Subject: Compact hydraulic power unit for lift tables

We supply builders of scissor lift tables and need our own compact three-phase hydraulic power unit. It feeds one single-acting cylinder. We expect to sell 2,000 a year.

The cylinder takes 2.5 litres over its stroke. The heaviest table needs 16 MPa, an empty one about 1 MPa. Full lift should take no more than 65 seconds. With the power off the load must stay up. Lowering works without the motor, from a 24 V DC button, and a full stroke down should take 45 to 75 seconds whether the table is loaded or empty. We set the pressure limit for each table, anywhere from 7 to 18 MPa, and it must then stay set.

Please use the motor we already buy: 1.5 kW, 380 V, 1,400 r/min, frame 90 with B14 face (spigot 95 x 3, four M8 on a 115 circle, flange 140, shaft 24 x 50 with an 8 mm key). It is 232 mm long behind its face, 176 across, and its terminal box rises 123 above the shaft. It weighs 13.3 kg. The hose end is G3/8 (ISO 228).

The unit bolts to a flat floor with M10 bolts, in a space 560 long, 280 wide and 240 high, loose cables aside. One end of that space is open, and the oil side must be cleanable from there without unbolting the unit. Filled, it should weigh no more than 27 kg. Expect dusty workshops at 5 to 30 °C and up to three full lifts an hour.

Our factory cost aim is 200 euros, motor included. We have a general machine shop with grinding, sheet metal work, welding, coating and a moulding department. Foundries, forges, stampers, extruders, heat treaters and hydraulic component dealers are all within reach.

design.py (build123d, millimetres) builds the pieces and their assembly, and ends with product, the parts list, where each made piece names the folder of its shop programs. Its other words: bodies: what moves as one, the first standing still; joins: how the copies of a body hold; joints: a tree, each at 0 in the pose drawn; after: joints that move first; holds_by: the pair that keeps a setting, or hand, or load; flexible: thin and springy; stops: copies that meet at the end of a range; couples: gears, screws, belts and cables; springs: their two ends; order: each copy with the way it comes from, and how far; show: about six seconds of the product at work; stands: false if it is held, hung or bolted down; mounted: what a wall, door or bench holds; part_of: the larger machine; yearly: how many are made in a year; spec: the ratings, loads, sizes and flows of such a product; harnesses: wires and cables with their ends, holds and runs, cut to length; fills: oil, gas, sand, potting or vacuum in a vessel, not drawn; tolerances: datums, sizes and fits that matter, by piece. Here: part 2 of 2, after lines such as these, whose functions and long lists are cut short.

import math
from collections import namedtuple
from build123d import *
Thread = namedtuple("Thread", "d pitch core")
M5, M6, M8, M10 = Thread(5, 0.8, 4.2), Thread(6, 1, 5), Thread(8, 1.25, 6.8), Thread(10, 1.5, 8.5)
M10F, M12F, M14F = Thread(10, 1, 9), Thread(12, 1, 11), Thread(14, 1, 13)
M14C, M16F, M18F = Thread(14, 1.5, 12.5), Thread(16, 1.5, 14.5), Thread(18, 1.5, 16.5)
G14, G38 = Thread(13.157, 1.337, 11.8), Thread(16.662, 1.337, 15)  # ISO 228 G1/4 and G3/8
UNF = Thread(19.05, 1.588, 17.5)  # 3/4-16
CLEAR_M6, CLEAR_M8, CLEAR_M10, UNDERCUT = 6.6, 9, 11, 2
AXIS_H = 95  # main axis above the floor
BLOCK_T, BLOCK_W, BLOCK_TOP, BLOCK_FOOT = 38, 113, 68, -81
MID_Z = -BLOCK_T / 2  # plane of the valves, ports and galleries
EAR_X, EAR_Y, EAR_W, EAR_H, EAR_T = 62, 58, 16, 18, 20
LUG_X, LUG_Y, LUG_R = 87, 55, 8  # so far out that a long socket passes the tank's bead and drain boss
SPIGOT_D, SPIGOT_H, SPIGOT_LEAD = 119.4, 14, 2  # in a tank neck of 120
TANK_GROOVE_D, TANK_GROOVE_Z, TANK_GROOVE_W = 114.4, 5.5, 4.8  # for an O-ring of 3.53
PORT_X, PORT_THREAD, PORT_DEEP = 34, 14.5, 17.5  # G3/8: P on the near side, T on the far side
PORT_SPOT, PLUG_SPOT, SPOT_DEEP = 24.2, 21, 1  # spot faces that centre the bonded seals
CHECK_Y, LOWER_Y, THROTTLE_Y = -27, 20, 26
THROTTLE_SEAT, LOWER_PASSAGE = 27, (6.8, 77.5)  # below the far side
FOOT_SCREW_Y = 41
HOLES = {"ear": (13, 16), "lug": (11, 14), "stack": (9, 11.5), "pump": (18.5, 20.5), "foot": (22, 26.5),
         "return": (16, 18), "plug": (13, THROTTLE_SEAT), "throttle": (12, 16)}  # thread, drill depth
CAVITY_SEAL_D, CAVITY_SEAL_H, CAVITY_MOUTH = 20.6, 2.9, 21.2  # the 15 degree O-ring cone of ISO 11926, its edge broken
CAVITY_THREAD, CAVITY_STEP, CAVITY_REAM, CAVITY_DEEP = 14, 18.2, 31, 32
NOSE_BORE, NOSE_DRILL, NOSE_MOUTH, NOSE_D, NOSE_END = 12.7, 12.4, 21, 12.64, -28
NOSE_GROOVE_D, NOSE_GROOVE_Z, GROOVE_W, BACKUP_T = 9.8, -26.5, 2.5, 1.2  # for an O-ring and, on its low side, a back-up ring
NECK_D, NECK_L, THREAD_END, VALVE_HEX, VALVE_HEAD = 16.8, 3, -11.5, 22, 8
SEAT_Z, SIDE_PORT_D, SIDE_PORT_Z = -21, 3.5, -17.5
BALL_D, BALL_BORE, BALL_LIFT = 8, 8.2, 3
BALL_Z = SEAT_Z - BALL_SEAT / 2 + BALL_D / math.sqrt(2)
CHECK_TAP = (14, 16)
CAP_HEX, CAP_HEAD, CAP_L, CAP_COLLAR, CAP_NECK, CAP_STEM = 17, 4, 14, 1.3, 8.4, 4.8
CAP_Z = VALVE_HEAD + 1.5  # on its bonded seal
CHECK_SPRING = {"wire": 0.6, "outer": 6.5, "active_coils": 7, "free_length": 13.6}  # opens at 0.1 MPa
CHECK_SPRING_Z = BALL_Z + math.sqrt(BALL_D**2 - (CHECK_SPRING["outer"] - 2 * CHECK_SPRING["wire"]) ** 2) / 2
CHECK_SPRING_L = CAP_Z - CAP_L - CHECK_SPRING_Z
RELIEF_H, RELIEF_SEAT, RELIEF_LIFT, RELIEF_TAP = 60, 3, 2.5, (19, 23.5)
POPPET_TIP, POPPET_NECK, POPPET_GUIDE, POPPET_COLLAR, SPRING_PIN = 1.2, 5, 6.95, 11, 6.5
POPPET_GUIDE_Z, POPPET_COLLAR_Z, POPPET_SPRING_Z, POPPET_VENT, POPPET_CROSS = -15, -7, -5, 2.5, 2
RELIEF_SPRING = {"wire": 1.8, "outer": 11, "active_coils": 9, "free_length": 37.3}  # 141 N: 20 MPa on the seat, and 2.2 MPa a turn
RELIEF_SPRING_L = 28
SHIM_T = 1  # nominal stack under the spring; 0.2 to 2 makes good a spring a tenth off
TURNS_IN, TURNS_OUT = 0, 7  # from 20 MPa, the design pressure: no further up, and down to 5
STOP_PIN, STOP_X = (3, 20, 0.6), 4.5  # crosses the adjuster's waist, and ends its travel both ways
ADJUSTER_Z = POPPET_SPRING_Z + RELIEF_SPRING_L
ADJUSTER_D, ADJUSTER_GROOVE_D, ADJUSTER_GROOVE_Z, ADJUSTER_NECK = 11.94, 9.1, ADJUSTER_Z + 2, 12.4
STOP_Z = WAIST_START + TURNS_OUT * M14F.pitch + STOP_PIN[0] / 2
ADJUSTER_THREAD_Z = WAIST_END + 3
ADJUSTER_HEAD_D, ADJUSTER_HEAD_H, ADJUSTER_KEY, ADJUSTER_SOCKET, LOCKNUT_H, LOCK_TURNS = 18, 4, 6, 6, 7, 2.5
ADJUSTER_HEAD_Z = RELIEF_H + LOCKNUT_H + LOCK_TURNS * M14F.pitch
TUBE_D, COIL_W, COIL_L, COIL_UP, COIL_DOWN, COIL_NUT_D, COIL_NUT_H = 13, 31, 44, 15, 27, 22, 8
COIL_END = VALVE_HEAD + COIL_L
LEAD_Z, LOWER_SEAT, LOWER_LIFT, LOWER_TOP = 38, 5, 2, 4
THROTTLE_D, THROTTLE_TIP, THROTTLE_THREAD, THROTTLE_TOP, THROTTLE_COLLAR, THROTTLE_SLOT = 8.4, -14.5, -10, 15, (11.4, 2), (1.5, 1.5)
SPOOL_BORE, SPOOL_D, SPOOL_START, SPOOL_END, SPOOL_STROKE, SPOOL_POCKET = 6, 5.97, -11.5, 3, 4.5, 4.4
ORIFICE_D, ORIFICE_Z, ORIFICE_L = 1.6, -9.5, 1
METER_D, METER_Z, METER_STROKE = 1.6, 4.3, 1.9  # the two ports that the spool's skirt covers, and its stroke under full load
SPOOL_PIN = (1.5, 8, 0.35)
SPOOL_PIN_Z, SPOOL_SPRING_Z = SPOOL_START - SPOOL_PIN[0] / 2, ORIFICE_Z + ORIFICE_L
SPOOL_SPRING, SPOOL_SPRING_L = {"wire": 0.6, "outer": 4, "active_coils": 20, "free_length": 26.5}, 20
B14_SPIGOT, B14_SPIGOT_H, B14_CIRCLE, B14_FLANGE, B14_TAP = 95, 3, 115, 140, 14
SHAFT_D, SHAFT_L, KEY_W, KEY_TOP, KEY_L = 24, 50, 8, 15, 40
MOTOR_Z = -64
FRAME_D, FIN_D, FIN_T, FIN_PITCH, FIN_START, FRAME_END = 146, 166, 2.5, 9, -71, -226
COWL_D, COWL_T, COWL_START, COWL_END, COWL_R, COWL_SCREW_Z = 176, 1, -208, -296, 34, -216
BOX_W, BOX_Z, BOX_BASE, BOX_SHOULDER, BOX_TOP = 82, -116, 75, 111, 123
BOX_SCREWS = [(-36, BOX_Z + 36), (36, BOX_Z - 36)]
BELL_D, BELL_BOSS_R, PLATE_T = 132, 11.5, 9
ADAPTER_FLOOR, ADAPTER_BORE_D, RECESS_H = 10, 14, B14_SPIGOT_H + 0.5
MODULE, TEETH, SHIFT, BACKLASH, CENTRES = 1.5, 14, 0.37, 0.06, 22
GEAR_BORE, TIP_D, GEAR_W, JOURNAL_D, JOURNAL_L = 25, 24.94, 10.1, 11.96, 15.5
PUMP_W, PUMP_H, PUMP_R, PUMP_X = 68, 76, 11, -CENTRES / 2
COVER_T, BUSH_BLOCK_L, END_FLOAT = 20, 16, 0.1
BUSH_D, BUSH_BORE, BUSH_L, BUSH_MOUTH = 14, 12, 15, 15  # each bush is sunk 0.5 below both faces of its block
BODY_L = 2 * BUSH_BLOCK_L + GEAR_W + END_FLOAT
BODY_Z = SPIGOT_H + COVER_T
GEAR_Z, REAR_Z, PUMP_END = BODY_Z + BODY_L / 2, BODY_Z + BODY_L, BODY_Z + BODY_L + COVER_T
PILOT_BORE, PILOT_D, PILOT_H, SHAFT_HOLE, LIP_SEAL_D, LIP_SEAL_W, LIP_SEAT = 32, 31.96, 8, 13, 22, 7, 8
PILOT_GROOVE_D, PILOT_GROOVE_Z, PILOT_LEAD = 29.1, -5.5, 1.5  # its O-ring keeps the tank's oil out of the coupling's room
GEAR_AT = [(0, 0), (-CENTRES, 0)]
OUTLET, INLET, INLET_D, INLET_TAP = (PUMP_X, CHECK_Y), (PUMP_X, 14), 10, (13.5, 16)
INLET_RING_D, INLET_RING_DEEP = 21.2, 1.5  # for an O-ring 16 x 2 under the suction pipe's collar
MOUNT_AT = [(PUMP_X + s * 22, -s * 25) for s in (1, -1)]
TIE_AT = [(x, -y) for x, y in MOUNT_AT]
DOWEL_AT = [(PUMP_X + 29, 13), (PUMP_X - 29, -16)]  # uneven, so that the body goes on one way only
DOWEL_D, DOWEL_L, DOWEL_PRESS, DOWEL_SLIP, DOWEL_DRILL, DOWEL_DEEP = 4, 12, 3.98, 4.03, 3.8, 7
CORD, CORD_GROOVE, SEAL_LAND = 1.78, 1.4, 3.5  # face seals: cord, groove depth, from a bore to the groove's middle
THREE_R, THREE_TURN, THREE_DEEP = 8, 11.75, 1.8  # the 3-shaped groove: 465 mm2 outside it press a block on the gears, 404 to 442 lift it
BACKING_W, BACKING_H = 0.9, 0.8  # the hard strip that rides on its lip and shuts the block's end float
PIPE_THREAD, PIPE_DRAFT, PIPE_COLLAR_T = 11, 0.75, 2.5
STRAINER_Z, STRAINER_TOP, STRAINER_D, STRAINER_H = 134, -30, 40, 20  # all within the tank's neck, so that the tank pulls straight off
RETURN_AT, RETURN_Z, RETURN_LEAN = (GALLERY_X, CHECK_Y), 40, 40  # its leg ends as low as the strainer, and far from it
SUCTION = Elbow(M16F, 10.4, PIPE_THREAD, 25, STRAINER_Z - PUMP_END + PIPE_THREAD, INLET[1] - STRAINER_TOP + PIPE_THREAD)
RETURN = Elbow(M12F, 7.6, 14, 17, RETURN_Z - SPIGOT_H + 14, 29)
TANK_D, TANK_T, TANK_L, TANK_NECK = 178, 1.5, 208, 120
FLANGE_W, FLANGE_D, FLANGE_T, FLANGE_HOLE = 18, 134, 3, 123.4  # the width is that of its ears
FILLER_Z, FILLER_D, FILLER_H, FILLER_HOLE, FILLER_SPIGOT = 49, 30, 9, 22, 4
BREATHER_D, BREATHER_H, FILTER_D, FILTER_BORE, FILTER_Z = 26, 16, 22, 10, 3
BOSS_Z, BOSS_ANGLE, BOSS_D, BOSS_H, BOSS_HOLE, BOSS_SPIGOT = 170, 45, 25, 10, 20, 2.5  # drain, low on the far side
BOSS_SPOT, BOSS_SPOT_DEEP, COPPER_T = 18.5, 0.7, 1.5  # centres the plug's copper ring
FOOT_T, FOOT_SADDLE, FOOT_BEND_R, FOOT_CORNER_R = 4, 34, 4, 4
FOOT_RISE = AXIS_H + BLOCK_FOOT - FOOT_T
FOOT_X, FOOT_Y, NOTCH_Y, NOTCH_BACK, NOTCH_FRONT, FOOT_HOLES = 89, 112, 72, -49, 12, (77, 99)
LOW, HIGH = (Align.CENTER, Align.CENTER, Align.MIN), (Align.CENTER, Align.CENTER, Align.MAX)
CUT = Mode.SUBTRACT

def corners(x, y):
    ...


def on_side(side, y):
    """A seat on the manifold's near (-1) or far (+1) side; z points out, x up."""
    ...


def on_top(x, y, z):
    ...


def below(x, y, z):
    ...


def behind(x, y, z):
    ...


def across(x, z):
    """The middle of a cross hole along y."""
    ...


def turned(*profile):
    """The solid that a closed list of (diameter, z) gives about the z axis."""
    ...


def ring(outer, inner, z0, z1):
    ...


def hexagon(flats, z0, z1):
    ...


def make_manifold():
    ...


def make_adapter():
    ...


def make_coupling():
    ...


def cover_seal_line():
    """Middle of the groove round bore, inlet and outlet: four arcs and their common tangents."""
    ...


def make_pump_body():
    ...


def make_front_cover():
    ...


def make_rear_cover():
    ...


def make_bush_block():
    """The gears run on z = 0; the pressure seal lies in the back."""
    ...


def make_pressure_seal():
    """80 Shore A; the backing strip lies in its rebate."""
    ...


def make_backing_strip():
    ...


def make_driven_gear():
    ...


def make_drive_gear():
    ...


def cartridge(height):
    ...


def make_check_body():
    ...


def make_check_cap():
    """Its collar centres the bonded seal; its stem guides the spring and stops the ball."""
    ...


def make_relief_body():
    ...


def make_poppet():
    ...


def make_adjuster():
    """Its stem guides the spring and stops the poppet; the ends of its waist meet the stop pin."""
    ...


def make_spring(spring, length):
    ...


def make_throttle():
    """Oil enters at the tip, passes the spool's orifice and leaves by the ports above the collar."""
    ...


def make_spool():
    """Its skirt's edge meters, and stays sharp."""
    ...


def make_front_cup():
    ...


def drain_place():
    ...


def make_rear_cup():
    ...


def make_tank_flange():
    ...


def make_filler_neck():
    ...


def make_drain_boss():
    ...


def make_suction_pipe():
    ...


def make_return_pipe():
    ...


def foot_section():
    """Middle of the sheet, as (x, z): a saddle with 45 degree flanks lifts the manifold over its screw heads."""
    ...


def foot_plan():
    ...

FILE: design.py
def foot_holes():
    return [*corners(*FOOT_HOLES), (MID_Z, FOOT_SCREW_Y), (MID_Z, -FOOT_SCREW_Y)]


def make_foot():
    with BuildPart() as foot:
        with BuildSketch(Plane.XZ):
            with BuildLine():
                FilletPolyline(*foot_section(), radius=FOOT_BEND_R + FOOT_T / 2)
            trace(line_width=FOOT_T)
        extrude(amount=FOOT_Y, both=True)
        with BuildSketch() as plan:
            Polygon(*foot_plan(), align=None)
            fillet(plan.vertices().filter_by(lambda v: abs(v.Y) > NOTCH_Y + 1), FOOT_CORNER_R)
            with Locations(*foot_holes()):
                Circle(CLEAR_M10 / 2, mode=CUT)
        extrude(amount=FOOT_RISE + FOOT_T, mode=Mode.INTERSECT)
    return foot.part


# Bought: motor

def make_motor_frame():
    with BuildPart() as frame:
        add(turned((0, MOTOR_Z + B14_SPIGOT_H), (B14_SPIGOT, MOTOR_Z + B14_SPIGOT_H), (B14_SPIGOT, MOTOR_Z), (B14_FLANGE, MOTOR_Z),
                   (B14_FLANGE, MOTOR_Z - 3), (FRAME_D, FIN_START), (FRAME_D, FRAME_END), (0, FRAME_END)))
        with BuildSketch(Plane.XY.offset(FIN_START)):
            with Locations(*[(0, k * FIN_PITCH) for k in range(-4, 5)]):  # level fins at the sides
                Rectangle(FIN_D, FIN_T)
            with Locations(*[(k * FIN_PITCH, 0) for k in range(-4, 5)]):  # upright fins below
                Rectangle(FIN_T, FIN_D / 2, align=(Align.CENTER, Align.MAX))
            with PolarLocations(FRAME_D / 2, 4, 45):  # ribs for the tie bolts
                SlotOverall(12, 7)
            with Locations(*[(s * x, 0) for s in (-1, 1) for x in (BOX_W / 2, BOX_W / 2 + FIN_PITCH)]):
                Rectangle(FIN_T, FIN_D)
            Circle(FIN_D / 2, mode=Mode.INTERSECT)
        extrude(amount=FRAME_END - FIN_START)
        with Locations(*[(x, y, z) for x, y in corners(70, 35) for z in (FIN_START - 9, COWL_START + 22)]):  # pads for bolt-on feet
            Box(16, 12, 18)
        with Locations(on_top(0, BOX_BASE - 2, BOX_Z)):
            Box(BOX_W, BOX_W, 20, align=HIGH)
        with Locations(*[place * Pos(0, 0, COWL_D / 2 - COWL_T) for place in cowl_screw_places()]):
            Cylinder(4, 12, align=HIGH)
        with Locations((0, 0, COWL_SCREW_Z)):
            add(ring(2 * COWL_D, COWL_D - 2 * COWL_T, -5, 5), mode=CUT)
        with Locations((0, 0, MOTOR_Z)):
            with PolarLocations(B14_CIRCLE / 2, 4, 45):
                Cylinder(M8.d / 2, B14_TAP, align=HIGH, mode=CUT)
        Hole(SHAFT_D / 2 + 0.1)
    return frame.part


def cowl_screw_places():
    return [Rot(0, 0, angle) * on_top(0, 0, COWL_SCREW_Z) for angle in (45, 135, 225, 315)]


def make_motor_cowl():
    with BuildPart() as cowl:
        with Locations((0, 0, COWL_END)):
            Cylinder(COWL_D / 2, COWL_START - COWL_END, align=LOW)
        fillet(cowl.edges().group_by(Axis.Z)[0], COWL_R)
        offset(amount=-COWL_T, openings=cowl.faces().sort_by(Axis.Z)[-1])
        with BuildSketch(Plane.XY.offset(COWL_END)):  # air grille
            for r in range(14, 51, 9):
                Circle(64 - r + 2.5)
                Circle(64 - r - 2.5, mode=CUT)
            with PolarLocations(0, 4, 0, 180):
                Rectangle(COWL_D, 5, mode=CUT)
        extrude(amount=COWL_T, mode=CUT)
    return cowl.part


def make_motor_shaft():
    """Shaft, key and fan as one."""
    end = MOTOR_Z + SHAFT_L
    with BuildPart() as shaft:
        add(turned((0, end), (SHAFT_D - 2, end), (SHAFT_D, end - 1), (SHAFT_D, FRAME_END - 32), (0, FRAME_END - 32)))
        with Locations((0, 0, MOTOR_Z + SHAFT_L / 2)):
            Box(KEY_TOP, KEY_W, KEY_L, align=(Align.MIN, Align.CENTER, Align.CENTER))
        with Locations((0, 0, FRAME_END - 18)):  # fan
            Cylinder(18, 28)
            with PolarLocations(42, 7):
                Box(52, 3, 28)
    return shaft.part


def make_terminal_box():
    """Stands on its gasket at z = 0, cable entry toward +x."""
    shoulder, top = BOX_SHOULDER - BOX_BASE, BOX_TOP - BOX_BASE
    with BuildPart() as box:
        with BuildSketch():
            RectangleRounded(BOX_W, BOX_W, 5)
        extrude(amount=shoulder)
        with BuildSketch(Plane.XY.offset(shoulder)):  # raised lid, clear of the screws
            RectangleRounded(BOX_W - 1, BOX_W - 1, 29)
        extrude(amount=top - shoulder, taper=8)
        fillet(box.edges().group_by(Axis.Z)[-1], 7)
        with Locations(Location((BOX_W / 2, 0, shoulder / 2), (0, 90, 0))):  # M20 gland
            add(hexagon(24, 0, 5))
            add(turned((0, 5), (22, 5), (22, 15), (16, 19), (12, 19), (12, 16), (0, 16)))
    return box.part


def make_box_gasket():
    with BuildPart() as gasket:
        with BuildSketch():
            RectangleRounded(BOX_W + 2, BOX_W + 2, 5)
        extrude(amount=-2)
    return gasket.part


def make_cover_screw():
    """Only the head of a screw that comes in the motor."""
    with BuildPart() as head:
        Cylinder(4, 3, align=LOW)
        fillet(head.edges().group_by(Axis.Z)[-1], 1.8)
        with Locations((0, 0, 3)):
            Box(4.5, 1, 3, mode=CUT)
            Box(1, 4.5, 3, mode=CUT)
    return head.part


# Bought: lowering valve, fittings, seals and fasteners

def make_lowering_valve():
    with BuildPart() as valve:
        add(cartridge(VALVE_HEAD))
        add(ring(TUBE_D, 0, VALVE_HEAD, COIL_END + COIL_NUT_H - 1.5))
        add(ring(TUBE_D - 4, 4, COIL_END + 4, COIL_END + COIL_NUT_H), mode=CUT)  # recess round the stud in the tube's end
        add(ring(LOWER_SEAT, 0, NOSE_END, SEAT_Z), mode=CUT)
        add(ring(BALL_BORE, 0, SEAT_Z, LOWER_TOP + LOWER_LIFT), mode=CUT)
    return valve.part


def make_lowering_poppet():
    """Pilot needle, armature and spring move as one with it."""
    return turned((0, SEAT_Z - 0.5), (LOWER_SEAT - 1, SEAT_Z - 0.5), (LOWER_SEAT + 1, SEAT_Z + 0.5), (LOWER_SEAT + 1, POPPET_GUIDE_Z),
                  (BALL_BORE - 0.05, POPPET_GUIDE_Z), (BALL_BORE - 0.05, LOWER_TOP), (0, LOWER_TOP))


def make_coil():
    with BuildPart() as coil:
        with BuildSketch(Plane.XY.offset(VALVE_HEAD)):
            with Locations((COIL_UP, 0)):
                RectangleRounded(COIL_UP + 19, COIL_W, 2.5, align=(Align.MAX, Align.CENTER))
            Circle(TUBE_D / 2 + 0.1, mode=CUT)
        extrude(amount=COIL_L)
        with Locations((-COIL_DOWN, 0, LEAD_Z)):  # the leads' outlet
            Box(10, 16, 14, align=(Align.MIN, Align.CENTER, Align.CENTER))
    return coil.part


def make_coil_nut():
    return turned((TUBE_D, 0), (COIL_NUT_D, 0), (COIL_NUT_D, COIL_NUT_H - 1.5), (COIL_NUT_D - 3, COIL_NUT_H), (TUBE_D, COIL_NUT_H))


def make_plug(thread, collar, key):
    """DIN 908."""
    root = thread.d - 1.6 * thread.pitch
    with BuildPart() as plug:
        add(turned((0, -12), (root, -12), (thread.d, -11), (thread.d, -2), (root, -2), (root, 0), (collar, 0), (collar, 2.5), (collar - 1, 3), (0, 3)))
        add(hexagon(key, -4, 3), mode=CUT)
    return plug.part


def make_drain_plug():
    """DIN 910."""
    root = M14C.d - 1.6 * M14C.pitch
    with BuildPart() as plug:
        add(turned((0, -12), (root, -12), (M14C.d, -11), (M14C.d, -2), (root, -2), (root, 0), (19, 0), (19, 2.5), (18, 3), (0, 3)))
        add(hexagon(13, 3, 9))
    return plug.part


def make_spring_pin(d, length, taper):
    """ISO 8752, from z = 0 down; its slot faces -y."""
    wall = d / 5
    with BuildPart() as pin:
        Cylinder(d / 2, length, align=HIGH)
        chamfer(pin.edges().filter_by(GeomType.CIRCLE), taper, wall / 2)
        Hole(d / 2 - wall)
        with Locations((0, -d / 2)):
            Box(0.12 * d, d, length, align=HIGH, mode=CUT)
    return pin.part


def make_backup_ring():
    with BuildPart() as backup:
        add(ring(NOSE_BORE, NOSE_GROOVE_D, 0, BACKUP_T))
        with Locations(Location((0, 0, BACKUP_T / 2), (45, 0, 0))):  # scarf cut
            Box(NOSE_BORE, 0.2, 3 * BACKUP_T, align=(Align.MIN, Align.CENTER, Align.CENTER), mode=CUT)
    return backup.part


def make_seal_lip(inner, web, t):
    """The rubber of a bonded seal; it stands proud of the steel ring until it is tightened."""
    lip, w = 0.15 * t, web - inner
    return turned((inner, 0.3 * t), (inner + w / 4, -lip), (inner + w / 2, -lip), (web, 0), (web, t), (inner + w / 2, t + lip), (inner + w / 4, t + lip), (inner, 0.7 * t))


def make_transit_cap():
    with BuildPart() as cap:
        add(turned((0, -7), (G38.d, -7), (G38.d, 0), (22, 0), (22, 2), (21, 2.5), (0, 2.5)))
        add(hexagon(10, -4, 2.5), mode=CUT)
    return cap.part


def make_breather():
    with BuildPart() as cap:
        add(turned((FILTER_BORE, -10), (M18F.d, -10), (M18F.d, 0), (BREATHER_D, 0), (BREATHER_D, BREATHER_H - 1), (BREATHER_D - 2, BREATHER_H),
                   (0, BREATHER_H), (0, BREATHER_H - FILTER_Z), (FILTER_D, BREATHER_H - FILTER_Z), (FILTER_D, FILTER_Z), (FILTER_BORE, FILTER_Z)))
        with PolarLocations(0, 6):
            with Locations(Location((0, 0, BREATHER_H / 2), (0, 90, 0))):  # air holes, outside the filter element
                Cylinder(1, BREATHER_D, align=LOW, mode=CUT)
    return cap.part


def make_strainer():
    with BuildPart() as strainer:
        add(turned((M16F.d, 0), (STRAINER_D, 0), (STRAINER_D, -STRAINER_H), (0, -STRAINER_H), (0, 1 - STRAINER_H),
                   (STRAINER_D - 4, 1 - STRAINER_H), (STRAINER_D - 4, -3), (M16F.d + 6, -3), (M16F.d + 6, -12), (M16F.d, -12)))
        with Locations((0, 0, -STRAINER_H)):
            with PolarLocations(STRAINER_D / 2 - 8, 6):
                Cylinder(5, 1, align=LOW, mode=CUT)
    return strainer.part


def make_lip_seal():
    """12 x 22 x 7, air side on z = 0."""
    return turned((15, 0), (21.3, 0), (LIP_SEAL_D, 0.7), (LIP_SEAL_D, LIP_SEAL_W), (19.4, LIP_SEAL_W), (19.4, 2), (16.4, 2), (16.4, 6.6), (15, 6.6), (JOURNAL_D, 5), (14.8, 2))


def make_o_ring(bore, cord):
    return Torus((bore + cord) / 2, cord / 2)


def make_cover_seal():
    line = cover_seal_line()
    with BuildPart() as seal:
        with BuildSketch(Plane(line @ 0, z_dir=line % 0)):
            Circle(CORD / 2)
        sweep(path=line)
    return seal.part


def make_socket_screw(d, length, head, key):
    with BuildPart() as screw:
        add(turned((0, -length), (d - 1.2, -length), (d, 0.6 - length), (d, 0), (head, 0), (head, 0.9 * d), (head - 0.2 * d, d), (0, d)))
        add(hexagon(key, 0.45 * d, d), mode=CUT)
    return screw.part


def make_hex_bolt(d, length, flats, head):
    with BuildPart() as bolt:
        add(hexagon(flats, 0, head))
        add(turned((0, 0), (d, 0), (d, 0.6 - length), (d - 1.2, -length), (0, -length)))
    return bolt.part


def make_locknut():
    with BuildPart() as nut:
        add(hexagon(21, 0, LOCKNUT_H))
        Hole(M14F.d / 2)
    return nut.part


UNIT = Location(Plane((0, 0, AXIS_H), (0, 1, 0), (1, 0, 0)))
CHECK, RELIEF, LOWER = UNIT * on_side(-1, CHECK_Y), UNIT * on_side(1, CHECK_Y), UNIT * on_side(-1, LOWER_Y)
THROTTLE, THROTTLE_PLUG = (UNIT * on_side(1, THROTTLE_Y) * Pos(0, 0, -depth) for depth in (THROTTLE_SEAT, SPOT_DEEP))
PORT_P, PORT_T = (UNIT * on_top(s * PORT_X, BLOCK_TOP - SPOT_DEEP, MID_Z) for s in (-1, 1))
DRAIN, RETURN_BEND = UNIT * drain_place(), UNIT * Pos(*RETURN_AT, RETURN_Z) * Rot(0, 0, -RETURN_LEAN)
NOSE_RINGS = [(CHECK, NOSE_GROOVE_Z + BACKUP_T, NOSE_GROOVE_Z), (RELIEF, NOSE_GROOVE_Z, NOSE_GROOVE_Z + GROOVE_W),
              (LOWER, NOSE_GROOVE_Z + BACKUP_T, NOSE_GROOVE_Z)]  # where O-ring and back-up ring begin
FILLER, STRAINER = UNIT * on_top(0, TANK_D / 2, FILLER_Z), UNIT * on_top(PUMP_X, STRAINER_TOP, STRAINER_Z)
BLOCKS = [UNIT * Location((-CENTRES, 0, BODY_Z + BUSH_BLOCK_L), (0, 180, 0)), UNIT * Pos(0, 0, REAR_Z - BUSH_BLOCK_L)]
BONDED_T, WASHER_M8, WASHER_M10 = 2.03, 1.6, 2

if __name__ == "__main__":
    assembly = Compound(children=[
        UNIT * make_manifold(),  # Manifold-1
        UNIT * make_adapter(),  # Motor adapter-1
        UNIT * make_coupling(),  # Coupling-1
        UNIT * make_motor_frame(),  # Motor frame-1
        UNIT * make_motor_cowl(),  # Motor cowl-1
        UNIT * make_motor_shaft(),  # Motor shaft-1
        UNIT * on_top(0, BOX_BASE, BOX_Z) * make_terminal_box(),  # Motor terminal box-1
        UNIT * on_top(0, BOX_BASE, BOX_Z) * make_box_gasket(),  # Motor box gasket-1
        *[UNIT * on_top(x, BOX_SHOULDER, z) * make_cover_screw() for x, z in BOX_SCREWS],  # Motor cover screw
        *[UNIT * place * Pos(0, 0, COWL_D / 2) * make_cover_screw() for place in cowl_screw_places()],  # Motor cover screw
        *[UNIT * Pos(0, 0, MOTOR_Z + ADAPTER_FLOOR) * place * make_socket_screw(8, 20, 13, 6) for place in PolarLocations(B14_CIRCLE / 2, 4, 45)],  # Motor screw, thread lock
        *[UNIT * behind(x, y, -BLOCK_T - PLATE_T) * make_socket_screw(6, 20, 10, 5) for x, y in corners(EAR_X, EAR_Y)],  # Adapter screw, thread lock
        UNIT * Pos(0, 0, SPIGOT_H) * make_front_cover(),  # Pump front cover-1
        UNIT * Pos(0, 0, BODY_Z) * make_pump_body(),  # Pump body-1
        UNIT * Pos(0, 0, REAR_Z) * make_rear_cover(),  # Pump rear cover-1
        UNIT * Pos(0, 0, GEAR_Z) * make_drive_gear(),  # Drive gear-1
        UNIT * Pos(-CENTRES, 0, GEAR_Z) * Rot(0, 0, 180 / TEETH) * make_driven_gear(),  # Driven gear-1
        *[place * make_bush_block() for place in BLOCKS],  # Bush block
        *[place * Pos(x, y, (BUSH_BLOCK_L - BUSH_L) / 2) * ring(BUSH_D, BUSH_BORE, 0, BUSH_L) for place in BLOCKS for x, y in GEAR_AT],  # Bush
        *[place * Pos(0, 0, BUSH_BLOCK_L - THREE_DEEP) * make_pressure_seal() for place in BLOCKS],  # Pressure seal
        *[place * Pos(0, 0, BUSH_BLOCK_L - BACKING_H) * make_backing_strip() for place in BLOCKS],  # Backing strip
        *[UNIT * Pos(0, 0, z) * make_cover_seal() for z in (BODY_Z + CORD_GROOVE / 2, REAR_Z - CORD_GROOVE / 2)],  # Cover O-ring
        UNIT * Pos(0, 0, SPIGOT_H - PILOT_H + LIP_SEAT - LIP_SEAL_W) * make_lip_seal(),  # Shaft seal-1
        UNIT * Pos(*OUTLET, SPIGOT_H + CORD_GROOVE / 2) * make_o_ring(10.82, CORD),  # Outlet O-ring-1
        UNIT * Pos(0, 0, SPIGOT_H + PILOT_GROOVE_Z + GROOVE_W / 2) * make_o_ring(28.3, CORD),  # Pilot O-ring-1
        *[UNIT * Pos(x, y, BODY_Z - DOWEL_L / 2) * ring(DOWEL_D, 0, 0, DOWEL_L) for x, y in DOWEL_AT],  # Dowel
        *[UNIT * Pos(x, y, PUMP_END) * make_socket_screw(8, 80, 13, 6) for x, y in TIE_AT],  # Tie screw
        *[UNIT * Pos(x, y, PUMP_END) * ring(16, 8.4, 0, WASHER_M8) for x, y in MOUNT_AT],  # Pump washer
        *[UNIT * Pos(x, y, PUMP_END + WASHER_M8) * make_socket_screw(8, 100, 13, 6) for x, y in MOUNT_AT],  # Pump bolt
        CHECK * make_check_body(),  # Check valve body-1
        CHECK * Pos(0, 0, BALL_Z) * Sphere(BALL_D / 2),  # Check ball-1
        CHECK * Pos(0, 0, CHECK_SPRING_Z) * make_spring(CHECK_SPRING, CHECK_SPRING_L),  # Check spring-1
        CHECK * Pos(0, 0, CAP_Z) * make_check_cap(),  # Check valve cap-1
        CHECK * Pos(0, 0, VALVE_HEAD) * ring(16, 12.61, 0, CAP_Z - VALVE_HEAD),  # Cap seal ring-1
        CHECK * Pos(0, 0, VALVE_HEAD) * make_seal_lip(10.7, 12.61, CAP_Z - VALVE_HEAD),  # Cap seal lip-1
        RELIEF * make_relief_body(),  # Relief valve body-1
        RELIEF * make_poppet(),  # Relief poppet-1
        RELIEF * Pos(0, 0, POPPET_SPRING_Z - SHIM_T) * ring(POPPET_COLLAR, SPRING_PIN + 0.2, 0, SHIM_T),  # Relief shim-1
        RELIEF * Pos(0, 0, POPPET_SPRING_Z) * make_spring(RELIEF_SPRING, RELIEF_SPRING_L),  # Relief spring-1
        RELIEF * make_adjuster(),  # Relief adjuster-1
        RELIEF * Pos(0, 0, ADJUSTER_GROOVE_Z + GROOVE_W / 2) * make_o_ring(8.75, CORD),  # Adjuster O-ring-1
        RELIEF * across(STOP_X, STOP_Z) * Pos(0, 0, STOP_PIN[1] / 2) * make_spring_pin(*STOP_PIN),  # Stop pin-1
        RELIEF * Pos(0, 0, RELIEF_H) * make_locknut(),  # Locknut-1
        LOWER * make_lowering_valve(),  # Lowering valve-1
        LOWER * make_lowering_poppet(),  # Lowering poppet-1
        LOWER * make_coil(),  # Solenoid coil-1
        LOWER * Pos(0, 0, COIL_END) * make_coil_nut(),  # Coil nut-1
        *[place * Pos(0, 0, -CAVITY_SEAL_H / 2) * make_o_ring(16.36, 2.21) for place in (CHECK, RELIEF, LOWER)],  # Head O-ring
        *[place * Pos(0, 0, z + GROOVE_W / 2) * make_o_ring(9.5, CORD) for place, z, _ in NOSE_RINGS],  # Nose O-ring
        *[place * Pos(0, 0, z) * make_backup_ring() for place, _, z in NOSE_RINGS],  # Back-up ring
        THROTTLE * make_throttle(),  # Throttle-1
        THROTTLE * make_spool(),  # Throttle spool-1
        THROTTLE * Pos(0, 0, SPOOL_SPRING_Z) * make_spring(SPOOL_SPRING, SPOOL_SPRING_L),  # Throttle spring-1
        THROTTLE * across(0, SPOOL_PIN_Z) * Pos(0, 0, SPOOL_PIN[1] / 2) * make_spring_pin(*SPOOL_PIN),  # Spool pin-1
        THROTTLE_PLUG * Pos(0, 0, BONDED_T) * make_plug(G14, 18, 6),  # Throttle plug-1
        THROTTLE_PLUG * ring(20.57, 16.1, 0, BONDED_T),  # Throttle seal ring-1
        THROTTLE_PLUG * make_seal_lip(13.74, 16.1, BONDED_T),  # Throttle seal lip-1
        PORT_T * Pos(0, 0, BONDED_T) * make_plug(G38, 22, 8),  # Port plug-1
        PORT_T * ring(23.8, 19.63, 0, BONDED_T),  # Port seal ring-1
        PORT_T * make_seal_lip(17.28, 19.63, BONDED_T),  # Port seal lip-1
        PORT_P * make_transit_cap(),  # Transit cap-1
        UNIT * Pos(*INLET, STRAINER_Z) * make_suction_pipe(),  # Suction pipe-1
        UNIT * Pos(*INLET, PUMP_END - INLET_RING_DEEP / 2) * make_o_ring(16, 2),  # Suction O-ring-1
        STRAINER * make_strainer(),  # Strainer-1
        STRAINER * ring(32, 18, 0, 6),  # Magnet-1
        RETURN_BEND * make_return_pipe(),  # Return pipe-1
        UNIT * Pos(0, 0, TANK_GROOVE_Z + TANK_GROOVE_W / 2) * make_o_ring(113.89, 3.53),  # Tank O-ring-1
        UNIT * make_tank_flange(),  # Tank flange-1
        UNIT * make_front_cup(),  # Tank front cup-1
        UNIT * make_rear_cup(),  # Tank rear cup-1
        FILLER * make_filler_neck(),  # Filler neck-1
        FILLER * Pos(0, 0, FILLER_H) * make_breather(),  # Breather cap-1
        FILLER * Pos(0, 0, FILLER_H) * ring(FILTER_D, FILTER_BORE, FILTER_Z, BREATHER_H - FILTER_Z),  # Breather filter-1
        DRAIN * make_drain_boss(),  # Drain boss-1
        DRAIN * Pos(0, 0, BOSS_H - BOSS_SPOT_DEEP) * ring(18, 14.2, 0, COPPER_T),  # Drain sealing ring-1
        DRAIN * Pos(0, 0, BOSS_H - BOSS_SPOT_DEEP + COPPER_T) * make_drain_plug(),  # Drain plug-1
        *[UNIT * Pos(x, y, FLANGE_T) * make_hex_bolt(6, 12, 10, 4) for x, y in corners(LUG_X, LUG_Y)],  # Tank screw, thread lock
        Location() * make_foot(),  # Foot-1
        *[behind(MID_Z, s * FOOT_SCREW_Y, FOOT_RISE) * ring(20, 10.5, 0, WASHER_M10) for s in (-1, 1)],  # Foot washer
        *[behind(MID_Z, s * FOOT_SCREW_Y, FOOT_RISE - WASHER_M10) * make_hex_bolt(10, 25, 16, 6.4) for s in (-1, 1)],  # Foot screw, thread lock
    ])


def at(place, z=0, x=0, y=0):
    return list((place * Pos(x, y, z)).position)


def thread(kind, male, place, z0, z1):
    return {"male": male, "d": kind.d, "pitch": kind.pitch, "from": at(place, z0), "to": at(place, z1)}


def made(folder, material, finish, *threads):
    return {"folder": folder, "material": material, "finish": finish, **({"threads": list(threads)} if threads else {})}


def bought(name, material, finish, grams, *threads):
    return {"bought": name, "material": material, "finish": finish, "grams": grams, **({"threads": list(threads)} if threads else {})}


def o_ring(size, shore):
    return {"bought": f"ORING {size}", "material": f"rubber NBR, {shore} Shore A", "finish": "black rubber"}


def elbow_thread(elbow):
    return thread(elbow.thread, True, OWN, -elbow.run, elbow.screwed - elbow.run)


def put(way, travel, *copies):
    return {"put": list(copies), "from": way, "travel": travel}


def each(name, count):
    return [f"{name}-{k + 1}" for k in range(count)]


OWN = Location()
TO_TANK, TO_MOTOR, FAR, NEAR, UP, DOWN = [1, 0, 0], [-1, 0, 0], [0, 1, 0], [0, -1, 0], [0, 0, 1], [0, 0, -1]
OFF_DRAIN = list(Plane(DRAIN).z_dir)
MOTOR = "IEC induction motor 90 B14, 1.5 kW, 1400 rpm, 380 V three-phase, IP55"
SOLENOID = "cartridge valve size 8, solenoid 2/2 normally closed, 3/4-16 UNF, 250 bar"
BREATHER = "filler breather plug M18x1.5 with 40 micron filter element"
SEAL_M10, SEAL_G14, SEAL_G38 = (f"bonded seal {size}, nitrile, 400 bar" for size in ("M10, 10.7 x 16 x 1.5", "G 1/4, 13.74 x 20.57 x 2.03", "G 3/8, 17.28 x 23.8 x 2.03"))
CARTRIDGE_THREAD = thread(UNF, True, OWN, -NECK_L, THREAD_END)
BLACK = "#10131c paint"
PUMP_OUT, IN_PORT_P = at(UNIT, SPIGOT_H - 4, *OUTLET), at(PORT_P, -12)
RETURN_MOUTH = at(RETURN_BEND, y=3 - RETURN.drop)
HANK_AT, HANK_SIZE = (-75, -143), (13, 29)  # the coil's leads hang down, and lie in two loops beside the foot
LEAD_HANK = [[-24, -96, 55], [-36, -104, 28], [-52, -121, 9],
             *[[HANK_AT[0] + HANK_SIZE[0] * math.cos(k * math.pi / 6), HANK_AT[1] - HANK_SIZE[1] * math.sin(k * math.pi / 6), 3 + k / 3] for k in range(25)]]

product = {
    "name": "AC hydraulic power unit",
    "yearly": 2000,
    "pieces": {
        "Manifold": made("manifold", "aluminium A356", "aluminium",
                         *[thread(UNF, False, on_side(s, y), -CAVITY_SEAL_H, -CAVITY_THREAD) for s, y in ((-1, CHECK_Y), (1, CHECK_Y), (-1, LOWER_Y))],
                         thread(M10F, False, on_side(1, THROTTLE_Y), -THROTTLE_SEAT, -THROTTLE_SEAT - HOLES["throttle"][0]),
                         thread(M12F, False, Pos(*RETURN_AT), SPIGOT_H, SPIGOT_H - HOLES["return"][0])),
        "Motor adapter": made("adapter", "aluminium A356", "aluminium"),
        "Coupling": made("coupling", "steel C45", "blackened steel"),
        "Pump front cover": made("front_cover", "aluminium 6061-T6", "aluminium"),
        "Pump body": made("pump_body", "aluminium 6061-T6", "aluminium"),
        "Pump rear cover": made("rear_cover", "aluminium 6061-T6", "aluminium", thread(M16F, False, Pos(*INLET), COVER_T - INLET_RING_DEEP, COVER_T - INLET_TAP[0])),
        "Drive gear": made("drive_gear", "case-hardening steel 16MnCr5", "steel"),
        "Driven gear": made("driven_gear", "case-hardening steel 16MnCr5", "steel"),
        "Bush block": made("bush_block", "bronze CuSn12", "bronze"),
        "Pressure seal": made("pressure_seal", "rubber NBR", "black rubber"),
        "Backing strip": made("backing_strip", "PA6", "white plastic"),
        "Check valve body": made("check_body", "alloy steel 42CrMo4", "blackened steel", CARTRIDGE_THREAD, thread(M10F, False, OWN, VALVE_HEAD, VALVE_HEAD - CHECK_TAP[0])),
        "Check valve cap": made("check_cap", "free-cutting steel 11SMnPb30", "blackened steel", thread(M10F, True, OWN, -CAP_COLLAR - UNDERCUT, -CAP_L)),
        "Check spring": made("check_spring", "spring steel", "steel"),
        "Relief valve body": made("relief_body", "alloy steel 42CrMo4", "blackened steel", CARTRIDGE_THREAD, thread(M14F, False, OWN, RELIEF_H, RELIEF_H - RELIEF_TAP[0])),
        "Relief poppet": made("poppet", "bearing steel 100Cr6", "steel"),
        "Relief shim": made("relief_shim", "spring steel", "steel"),
        "Relief spring": made("relief_spring", "spring steel", "steel"),
        "Relief adjuster": made("adjuster", "free-cutting steel 11SMnPb30", "zinc steel", thread(M14F, True, OWN, ADJUSTER_THREAD_Z, ADJUSTER_HEAD_Z - UNDERCUT)),
        "Throttle": made("throttle", "free-cutting steel 11SMnPb30", "steel", thread(M10F, True, OWN, -UNDERCUT, THROTTLE_THREAD)),
        "Throttle spool": made("spool", "bearing steel 100Cr6", "steel"),
        "Throttle spring": made("spool_spring", "spring steel", "steel"),
        "Suction pipe": made("suction_pipe", "PA6-GF30", "black plastic", elbow_thread(SUCTION),
                             thread(M16F, True, below(0, 0, 0), SUCTION.drop, SUCTION.drop - PIPE_THREAD - 2)),
        "Return pipe": made("return_pipe", "PA6-GF30", "black plastic", elbow_thread(RETURN)),
        "Tank flange": made("tank_flange", "mild steel S235", BLACK),
        "Tank front cup": made("front_cup", "steel DC01", BLACK),
        "Tank rear cup": made("rear_cup", "steel DC01", BLACK),
        "Filler neck": made("filler_neck", "mild steel S235", BLACK),
        "Drain boss": made("drain_boss", "mild steel S235", BLACK),
        "Foot": made("foot", "mild steel S235", BLACK),
        "Motor frame": bought(MOTOR, "aluminium", "#8fa0c4 paint", 11500,
                              *[thread(M8, False, place, MOTOR_Z, MOTOR_Z - B14_TAP) for place in PolarLocations(B14_CIRCLE / 2, 4, 45)]),
        "Motor cowl": bought(MOTOR, "mild steel", "zinc steel", 400),
        "Motor shaft": bought(MOTOR, "steel C45", "steel", 1200),
        "Motor terminal box": bought(MOTOR, "ABS V0", "white plastic", 200),
        "Motor box gasket": bought(MOTOR, "rubber NBR", "black rubber", 17),
        "Motor cover screw": bought(MOTOR, "steel", "zinc steel", 1),
        "Lowering valve": bought(SOLENOID, "steel", "blackened steel", 110, CARTRIDGE_THREAD, thread(Thread(TUBE_D, 1, 0), True, OWN, COIL_END, COIL_END + COIL_NUT_H - 1.5)),
        "Lowering poppet": bought(SOLENOID, "hardened steel", "steel", 10),
        "Solenoid coil": bought("solenoid coil 24 V 18 W for a 13 mm tube, with two leads", "PA6-GF30", "black plastic", 190),
        "Coil nut": bought("knurled coil nut M13x1", "aluminium", "aluminium", 5, thread(Thread(TUBE_D, 1, 0), False, OWN, 0, COIL_NUT_H)),
        "Bush": bought("wrapped composite bush 12 x 14 x 15", "mild steel strip with sintered bronze and PTFE lining", "tin-plated steel", 4.6),
        "Shaft seal": bought("rotary shaft seal 12 x 22 x 7, type A, nbr", "rubber", "black rubber", 4.1),
        "Dowel": bought("hardened dowel pin 4 m6 x 12, steel, ISO 8734", "hardened steel, 60 HRC", "ground steel", 1.2),
        "Cover O-ring": bought("O-ring 50.52 x 1.78, NBR 90 Shore A, laid in its groove", "rubber NBR", "black rubber", 0.6),
        "Outlet O-ring": o_ring("10.82x1.78", 90),
        "Pilot O-ring": o_ring("28.3x1.78", 70),
        "Suction O-ring": o_ring("16x2", 70),
        "Adjuster O-ring": o_ring("8.75x1.78", 70),
        "Head O-ring": o_ring("16.36x2.21", 90),
        "Nose O-ring": o_ring("9.5x1.78", 90),
        "Back-up ring": {**bought("scarf-cut back-up ring 9.8 x 12.7 x 1.2, ISO 3601-4", "PTFE", "white plastic", 0.1), "flexible": True},
        "Tank O-ring": o_ring("113.89x3.53", 70),
        "Stop pin": bought("slotted spring pin ISO 8752 3 x 20, heavy duty, 6.32 kN", "spring steel", "oiled spring steel", 0.66),
        "Spool pin": bought("slotted spring pin ISO 8752 1.5 x 8, heavy duty, 1.58 kN", "spring steel", "oiled spring steel", 0.07),
        "Drain plug": bought("screw plug DIN910 M14x1.5, steel, hexagon head 13", "mild steel S235", "zinc steel", 27, thread(M14C, True, OWN, -2, -12)),
        "Drain sealing ring": bought("flat sealing ring DIN 7603 14 x 18 x 1.5, copper, for M14", "copper", "copper", 1.3),
        "Cap seal ring": bought(SEAL_M10, "zinc steel", "zinc steel", 0.9),
        "Cap seal lip": bought(SEAL_M10, "rubber", "black", 0.1),
        "Throttle seal ring": bought(SEAL_G14, "zinc steel", "zinc steel", 2),
        "Throttle seal lip": bought(SEAL_G14, "rubber", "black", 0.1),
        "Port seal ring": bought(SEAL_G38, "zinc steel", "zinc steel", 2.3),
        "Port seal lip": bought(SEAL_G38, "rubber", "black", 0.2),
        "Throttle plug": bought("screw plug DIN908 G1/4, steel, hexagon socket 6", "mild steel S235", "zinc steel", 16, thread(G14, True, OWN, -2, -12)),
        "Port plug": bought("screw plug DIN908 G3/8, steel, hexagon socket 8", "mild steel S235", "brass", 25, thread(G38, True, OWN, -2, -12)),
        "Transit cap": bought("threaded transit plug G3/8", "HDPE", "#3f6fd8 plastic", 2, thread(G38, True, OWN, 0, -7)),
        "Breather cap": bought(BREATHER, "PA6", "#c0504d plastic", 7, thread(M18F, True, OWN, 0, -10)),
        "Breather filter": bought(BREATHER, "polyurethane foam", "dark grey", 0.2),
        "Strainer": bought("suction strainer M16x1.5, 150 micron mesh, 8 L/min", "steel", "zinc steel", 35, thread(M16F, False, OWN, 0, -12)),
        "Magnet": bought("ferrite ring magnet 32 x 18 x 6, magnetised along", "ferrite", "dark grey", 16),
        "Check ball": {"bought": "BALL 8"},
        "Locknut": {"bought": "ISO4035 M14x1"},
        "Motor screw, thread lock": {"bought": "ISO4762 M8x20"},
        "Adapter screw, thread lock": {"bought": "ISO4762 M6x20", "finish": "blackened steel"},
        "Tie screw": {"bought": "ISO4762 M8x80"},
        "Pump bolt": {"bought": "ISO4762 M8x100"},
        "Pump washer": {"bought": "ISO7089 M8"},
        "Tank screw, thread lock": {"bought": "ISO4017 M6x12"},
        "Foot screw, thread lock": {"bought": "ISO4017 M10x25"},
        "Foot washer": {"bought": "ISO7089 M10"},
    },
    "bodies": {
        "frame": ["Manifold-1"],
        "rotor": ["Motor shaft-1", "Coupling-1", "Drive gear-1"],  # the coupling floats 1 mm on key and tang
        "idler": ["Driven gear-1"],
        "ball": ["Check ball-1"],
        "poppet": ["Relief poppet-1", "Relief shim-1"],
        "adjuster": ["Relief adjuster-1", "Adjuster O-ring-1"],
        "locknut": ["Locknut-1"],
        "armature": ["Lowering poppet-1"],
        "spool": ["Throttle spool-1"],
    },
    "joins": [
        ["Tank flange-1", "Tank front cup-1", "weld"], ["Tank rear cup-1", "Tank front cup-1", "weld"], ["Filler neck-1", "Tank front cup-1", "weld"],  # MIG
        ["Drain boss-1", "Tank rear cup-1", "weld"],
        *[[f"Bush-{k + 1}", f"Bush block-{k // 2 + 1}", "press"] for k in range(4)],
        *[[dowel, "Pump front cover-1", "press"] for dowel in each("Dowel", 2)],
        ["Shaft seal-1", "Pump front cover-1", "press"], ["Stop pin-1", "Relief valve body-1", "press"], ["Spool pin-1", "Throttle-1", "press"],
        # these four are screwed in, with a thread sealant that locks them and can be undone
        ["Suction pipe-1", "Pump rear cover-1", "glue"], ["Strainer-1", "Suction pipe-1", "glue"],
        ["Return pipe-1", "Manifold-1", "glue"], ["Throttle-1", "Manifold-1", "glue"],
        ["Magnet-1", "Strainer-1", "magnet"],
    ],
    "joints": [
        {"name": "motor", "type": "hinge", "on": "frame", "moves": "rotor", "at": at(UNIT, GEAR_Z), "axis": TO_MOTOR},  # clockwise, seen on the shaft's end
        {"name": "idler", "type": "hinge", "on": "frame", "moves": "idler", "at": at(UNIT, GEAR_Z, -CENTRES), "axis": TO_MOTOR},
        {"name": "check", "type": "slide", "on": "frame", "moves": "ball", "at": at(CHECK, BALL_Z), "axis": NEAR, "range": [0, BALL_LIFT], "holds_by": "load"},
        {"name": "relief", "type": "slide", "on": "frame", "moves": "poppet", "at": at(RELIEF, POPPET_GUIDE_Z), "axis": FAR, "range": [0, RELIEF_LIFT], "holds_by": "load"},
        {"name": "lock", "type": "screw", "on": "adjuster", "moves": "locknut", "at": at(RELIEF, RELIEF_H), "axis": FAR, "pitch": M14F.pitch, "range": [0, 360 * LOCK_TURNS]},
        {"name": "setting", "type": "screw", "on": "frame", "moves": "adjuster", "at": at(RELIEF, RELIEF_H), "axis": FAR, "pitch": M14F.pitch,
         "range": [-360 * TURNS_IN, 360 * TURNS_OUT], "after": {"lock": 360 * LOCK_TURNS}, "holds_by": ["Locknut-1", "Relief valve body-1"]},
        {"name": "lower", "type": "slide", "on": "frame", "moves": "armature", "at": at(LOWER, POPPET_GUIDE_Z), "axis": NEAR, "range": [0, LOWER_LIFT],
         "holds_by": "load"},  # the coil opens it; its own spring and the load shut it
        {"name": "compensator", "type": "slide", "on": "frame", "moves": "spool", "at": at(THROTTLE), "axis": FAR, "range": [0, SPOOL_STROKE], "holds_by": "load"},
    ],
    "stops": [
        {"joint": "check", "at": 0, "between": ["Check ball-1", "Check valve body-1"]},
        {"joint": "check", "at": BALL_LIFT, "between": ["Check ball-1", "Check valve cap-1"]},
        {"joint": "relief", "at": 0, "between": ["Relief poppet-1", "Relief valve body-1"]},
        {"joint": "relief", "at": RELIEF_LIFT, "between": ["Relief poppet-1", "Relief adjuster-1"]},
        {"joint": "lock", "at": 360 * LOCK_TURNS, "between": ["Locknut-1", "Relief adjuster-1"]},
        *[{"joint": "setting", "at": 360 * turns, "between": ["Relief adjuster-1", "Stop pin-1"]} for turns in (-TURNS_IN, TURNS_OUT)],
        {"joint": "compensator", "at": 0, "between": ["Throttle spool-1", "Spool pin-1"]},
        {"joint": "compensator", "at": SPOOL_STROKE, "between": ["Throttle spool-1", "Throttle-1"]},
        *[{"joint": "lower", "at": end, "between": ["Lowering poppet-1", "Lowering valve-1"]} for end in (0, LOWER_LIFT)],
    ],
    "couples": [{"follows": "idler", "drive": "motor", "ratio": -1, "between": ["Driven gear-1", "Drive gear-1"]}],
    "springs": [
        {"copy": "Check spring-1", "from": ["ball", at(CHECK, CHECK_SPRING_Z)], "to": ["frame", at(CHECK, CAP_Z - CAP_L)]},
        {"copy": "Relief spring-1", "from": ["poppet", at(RELIEF, POPPET_SPRING_Z)], "to": ["adjuster", at(RELIEF, ADJUSTER_Z)]},
        {"copy": "Throttle spring-1", "from": ["spool", at(THROTTLE, SPOOL_SPRING_Z)], "to": ["frame", at(THROTTLE, SPOOL_SPRING_Z + SPOOL_SPRING_L)]},
    ],
    "order": [
        put(UP, 0, "Manifold-1"),
        {"group": "check valve", "steps": [
            put(NEAR, 0, "Check valve body-1"), put(FAR, 35, "Head O-ring-1"), put(FAR, 10, "Nose O-ring-1"), put(FAR, 10, "Back-up ring-1"),
            put(NEAR, 40, "Check ball-1"), put(NEAR, 40, "Check spring-1"), put(NEAR, 10, "Cap seal ring-1", "Cap seal lip-1"), put(NEAR, 30, "Check valve cap-1")]},
        put(NEAR, 45, "@check valve"),
        {"group": "adjuster", "steps": [put(FAR, 0, "Relief adjuster-1"), put(NEAR, 70, "Locknut-1"), put(NEAR, 30, "Adjuster O-ring-1")]},
        {"group": "relief valve", "steps": [
            put(FAR, 0, "Relief valve body-1"), put(NEAR, 35, "Head O-ring-2"), put(NEAR, 10, "Back-up ring-2"), put(NEAR, 10, "Nose O-ring-2"),
            put(FAR, 90, "Relief poppet-1"), put(FAR, 70, "Relief shim-1"), put(FAR, 70, "Relief spring-1"), put(FAR, 65, "@adjuster"), put(TO_TANK, 25, "Stop pin-1")]},
        put(FAR, 45, "@relief valve"),
        {"group": "lowering valve", "steps": [
            put(NEAR, 0, "Lowering valve-1", "Lowering poppet-1"), put(FAR, 35, "Head O-ring-3"), put(FAR, 10, "Nose O-ring-3"), put(FAR, 10, "Back-up ring-3")]},
        put(NEAR, 45, "@lowering valve"),
        {"group": "throttle", "steps": [put(FAR, 0, "Throttle-1"), put(NEAR, 30, "Throttle spring-1"), put(NEAR, 20, "Throttle spool-1"), put(TO_TANK, 10, "Spool pin-1")]},
        put(FAR, 55, "@throttle"), put(FAR, 20, "Throttle seal ring-1", "Throttle seal lip-1"), put(FAR, 30, "Throttle plug-1"),
        put(TO_TANK, 30, "Return pipe-1"),
        {"group": "front block", "steps": [
            put(TO_MOTOR, 0, "Bush block-1"), put(TO_TANK, 20, "Bush-1", "Bush-2"), put(TO_MOTOR, 10, "Pressure seal-1"), put(TO_MOTOR, 10, "Backing strip-1")]},

        {"group": "rear block", "steps": [
            put(TO_TANK, 0, "Bush block-2"), put(TO_MOTOR, 20, "Bush-3", "Bush-4"), put(TO_TANK, 10, "Pressure seal-2"), put(TO_TANK, 10, "Backing strip-2")]},
        {"group": "pump", "steps": [
            put(TO_TANK, 0, "Pump front cover-1"), put(TO_TANK, 15, *each("Dowel", 2)), put(TO_TANK, 15, "Cover O-ring-1"),
            put(TO_TANK, 15, "Pump body-1"), put(TO_TANK, 50, "@front block"), put(TO_TANK, 95, "Drive gear-1"), put(TO_TANK, 50, "Driven gear-1"),
            put(TO_TANK, 25, "@rear block"), put(TO_TANK, 10, "Cover O-ring-2"), put(TO_TANK, 15, "Pump rear cover-1"),
            put(TO_TANK, 90, *each("Tie screw", 2)), put(TO_MOTOR, 30, "Shaft seal-1"), put(TO_MOTOR, 30, "Outlet O-ring-1", "Pilot O-ring-1")]},
        put(TO_TANK, 60, "@pump"), put(TO_TANK, 15, *each("Pump washer", 2)), put(TO_TANK, 110, *each("Pump bolt", 2)),
        put(TO_TANK, 15, "Suction O-ring-1"), put(TO_TANK, 30, "Suction pipe-1"), put(DOWN, 25, "Magnet-1"), put(DOWN, 20, "Strainer-1"),
        {"group": "drive", "steps": [
            put(TO_MOTOR, 0, "Motor frame-1", "Motor cowl-1", "Motor shaft-1", "Motor terminal box-1", "Motor box gasket-1", *each("Motor cover screw", 6)),
            put(TO_TANK, 60, "Motor adapter-1"), put(TO_TANK, 65, *each("Motor screw, thread lock", 4)), put(TO_TANK, 45, "Coupling-1")]},
        put(TO_MOTOR, 55, "@drive"),
        *[{"put": [screw], "path": [[-21, 0, 0], [0, y, z]]} for screw, (y, z) in zip(each("Adapter screw, thread lock", 4), corners(25, 25))],
        put(NEAR, 65, "Solenoid coil-1"), put(NEAR, 15, "Coil nut-1"),
        put(UP, 10, "Port seal ring-1", "Port seal lip-1"), put(UP, 20, "Port plug-1"), put(UP, 15, "Transit cap-1"),
        put(DOWN, 20, "Foot-1"), put(DOWN, 15, *each("Foot washer", 2)), put(DOWN, 35, *each("Foot screw, thread lock", 2)),
        put(TO_TANK, 160, "Tank O-ring-1"),  # stretched over the spigot, and oiled
        {"group": "tank", "steps": [
            put(TO_TANK, 0, "Tank front cup-1"), put(TO_MOTOR, 10, "Tank flange-1"), put(UP, 15, "Filler neck-1"), put(TO_TANK, 20, "Tank rear cup-1"),
            put(OFF_DRAIN, 15, "Drain boss-1")]},
        put(TO_TANK, 160, "@tank"),
        put(TO_TANK, 220, *each("Tank screw, thread lock", 4)),  # from the open end
        put(OFF_DRAIN, 5, "Drain sealing ring-1"), put(OFF_DRAIN, 13, "Drain plug-1"), put(UP, 20, "Breather cap-1", "Breather filter-1"),
    ],
    "harnesses": [{
        "name": "Coil leads",
        "ends": {"coil": {"on": "Solenoid coil-1", "by": "lead", "at": at(LOWER, LEAD_Z, -COIL_DOWN), "out": DOWN, "row": TO_TANK},
                 "control": {"by": "open", "at": LEAD_HANK[-1], "out": FAR}},  # to the installer's lowering button
        "runs": [{"via": ["coil", 386, *LEAD_HANK[:-1], "control"], "dressed": True}],
        "wires": [["+24V", "coil.1", "control.1", "0.5 mm2 yellow", 0.75], ["0V", "coil.2", "control.2", "0.5 mm2 yellow", 0.75]],
    }],
    "show": [
        {"move": {"motor": 360, "check": BALL_LIFT}, "seconds": 1, "steady": True},  # raising
        {"move": {"motor": 1080}, "seconds": 2, "steady": True},
        {"move": {"motor": 1440, "check": 0, "relief": RELIEF_LIFT}, "seconds": 1, "steady": True},  # the cylinder is at its end
        {"move": {"relief": 0}, "seconds": 0.5},  # holding
        {"move": {"lower": LOWER_LIFT, "compensator": METER_STROKE}, "seconds": 1},  # lowering
        {"move": {"lower": 0, "compensator": 0}, "seconds": 0.5},
    ],
    "fills": [{"in": "Tank front cup-1", "of": "mineral oil", "litres": 3.7}],
    "tolerances": {
        "Pump body": {"datums": [[0, 30, 0], [GEAR_BORE / 2, 0, BODY_L / 2]],
                      "features": [*[{"at": [0, 30, z], "place": 0.03} for z in (0, BODY_L)],
                                   *[{"at": [x, y, 3], "size": "H7", "position": 0.02} for x, y in DOWEL_AT]]},
        "Pump front cover": {"datums": [[0, 30, 0], [PILOT_D / 2, 0, -1]],
                             "features": [{"at": [x, y, COVER_T / 2], "size": "H7", "position": 0.02} for x, y in DOWEL_AT]},
        "Bush block": {"datums": [[0, 9, 0], [BUSH_D / 2, 0, BUSH_BLOCK_L / 2]], "features": [{"at": [5, 10.5, z], "place": 0.025} for z in (0, BUSH_BLOCK_L)]},
    },
    "part_of": "lift table",  # its control box feeds, earths, fuses and switches motor and coil; the installer lays the motor's cable
    "stands": False,
    "mounted": ["Foot-1"],
    "spec": {
        "volts": 380, "watts": 1500, "rpm": 1400, "size": [504, 242, 218], "grams": 24500,
        "mates": [["Manifold-1", "G3/8 port", at(PORT_P), UP], ["Manifold-1", "G3/8 port", at(PORT_T), UP],
                  ["Manifold-1", "cavity 08", at(LOWER), NEAR], ["Motor adapter-1", "IEC 90 B14 input"], ["Coupling-1", "keyed hub 24"]],
        "loads": [*[{"in": copy, "bar": 200} for copy in ("Manifold-1", "Pump body-1", "Check valve body-1")], {"joint": "motor", "newton_metres": 10.2}],
        "flows": [
            {"of": "oil", "bar": 0, "in": at(STRAINER, 4 - STRAINER_H), "out": at(UNIT, GEAR_Z, *INLET), "bore": 8},
            {"of": "oil", "bar": 200, "in": PUMP_OUT, "out": IN_PORT_P, "open": {"check": BALL_LIFT}, "shut": {"check": 0}, "bore": 3},
            {"of": "oil", "bar": 200, "in": PUMP_OUT, "out": RETURN_MOUTH, "open": {"relief": RELIEF_LIFT}, "shut": {"relief": 0}, "bore": 1},
            {"of": "oil", "bar": 200, "in": IN_PORT_P, "out": RETURN_MOUTH, "open": {"lower": LOWER_LIFT}, "shut": {"lower": 0}, "bore": ORIFICE_D},
        ],
    },
}
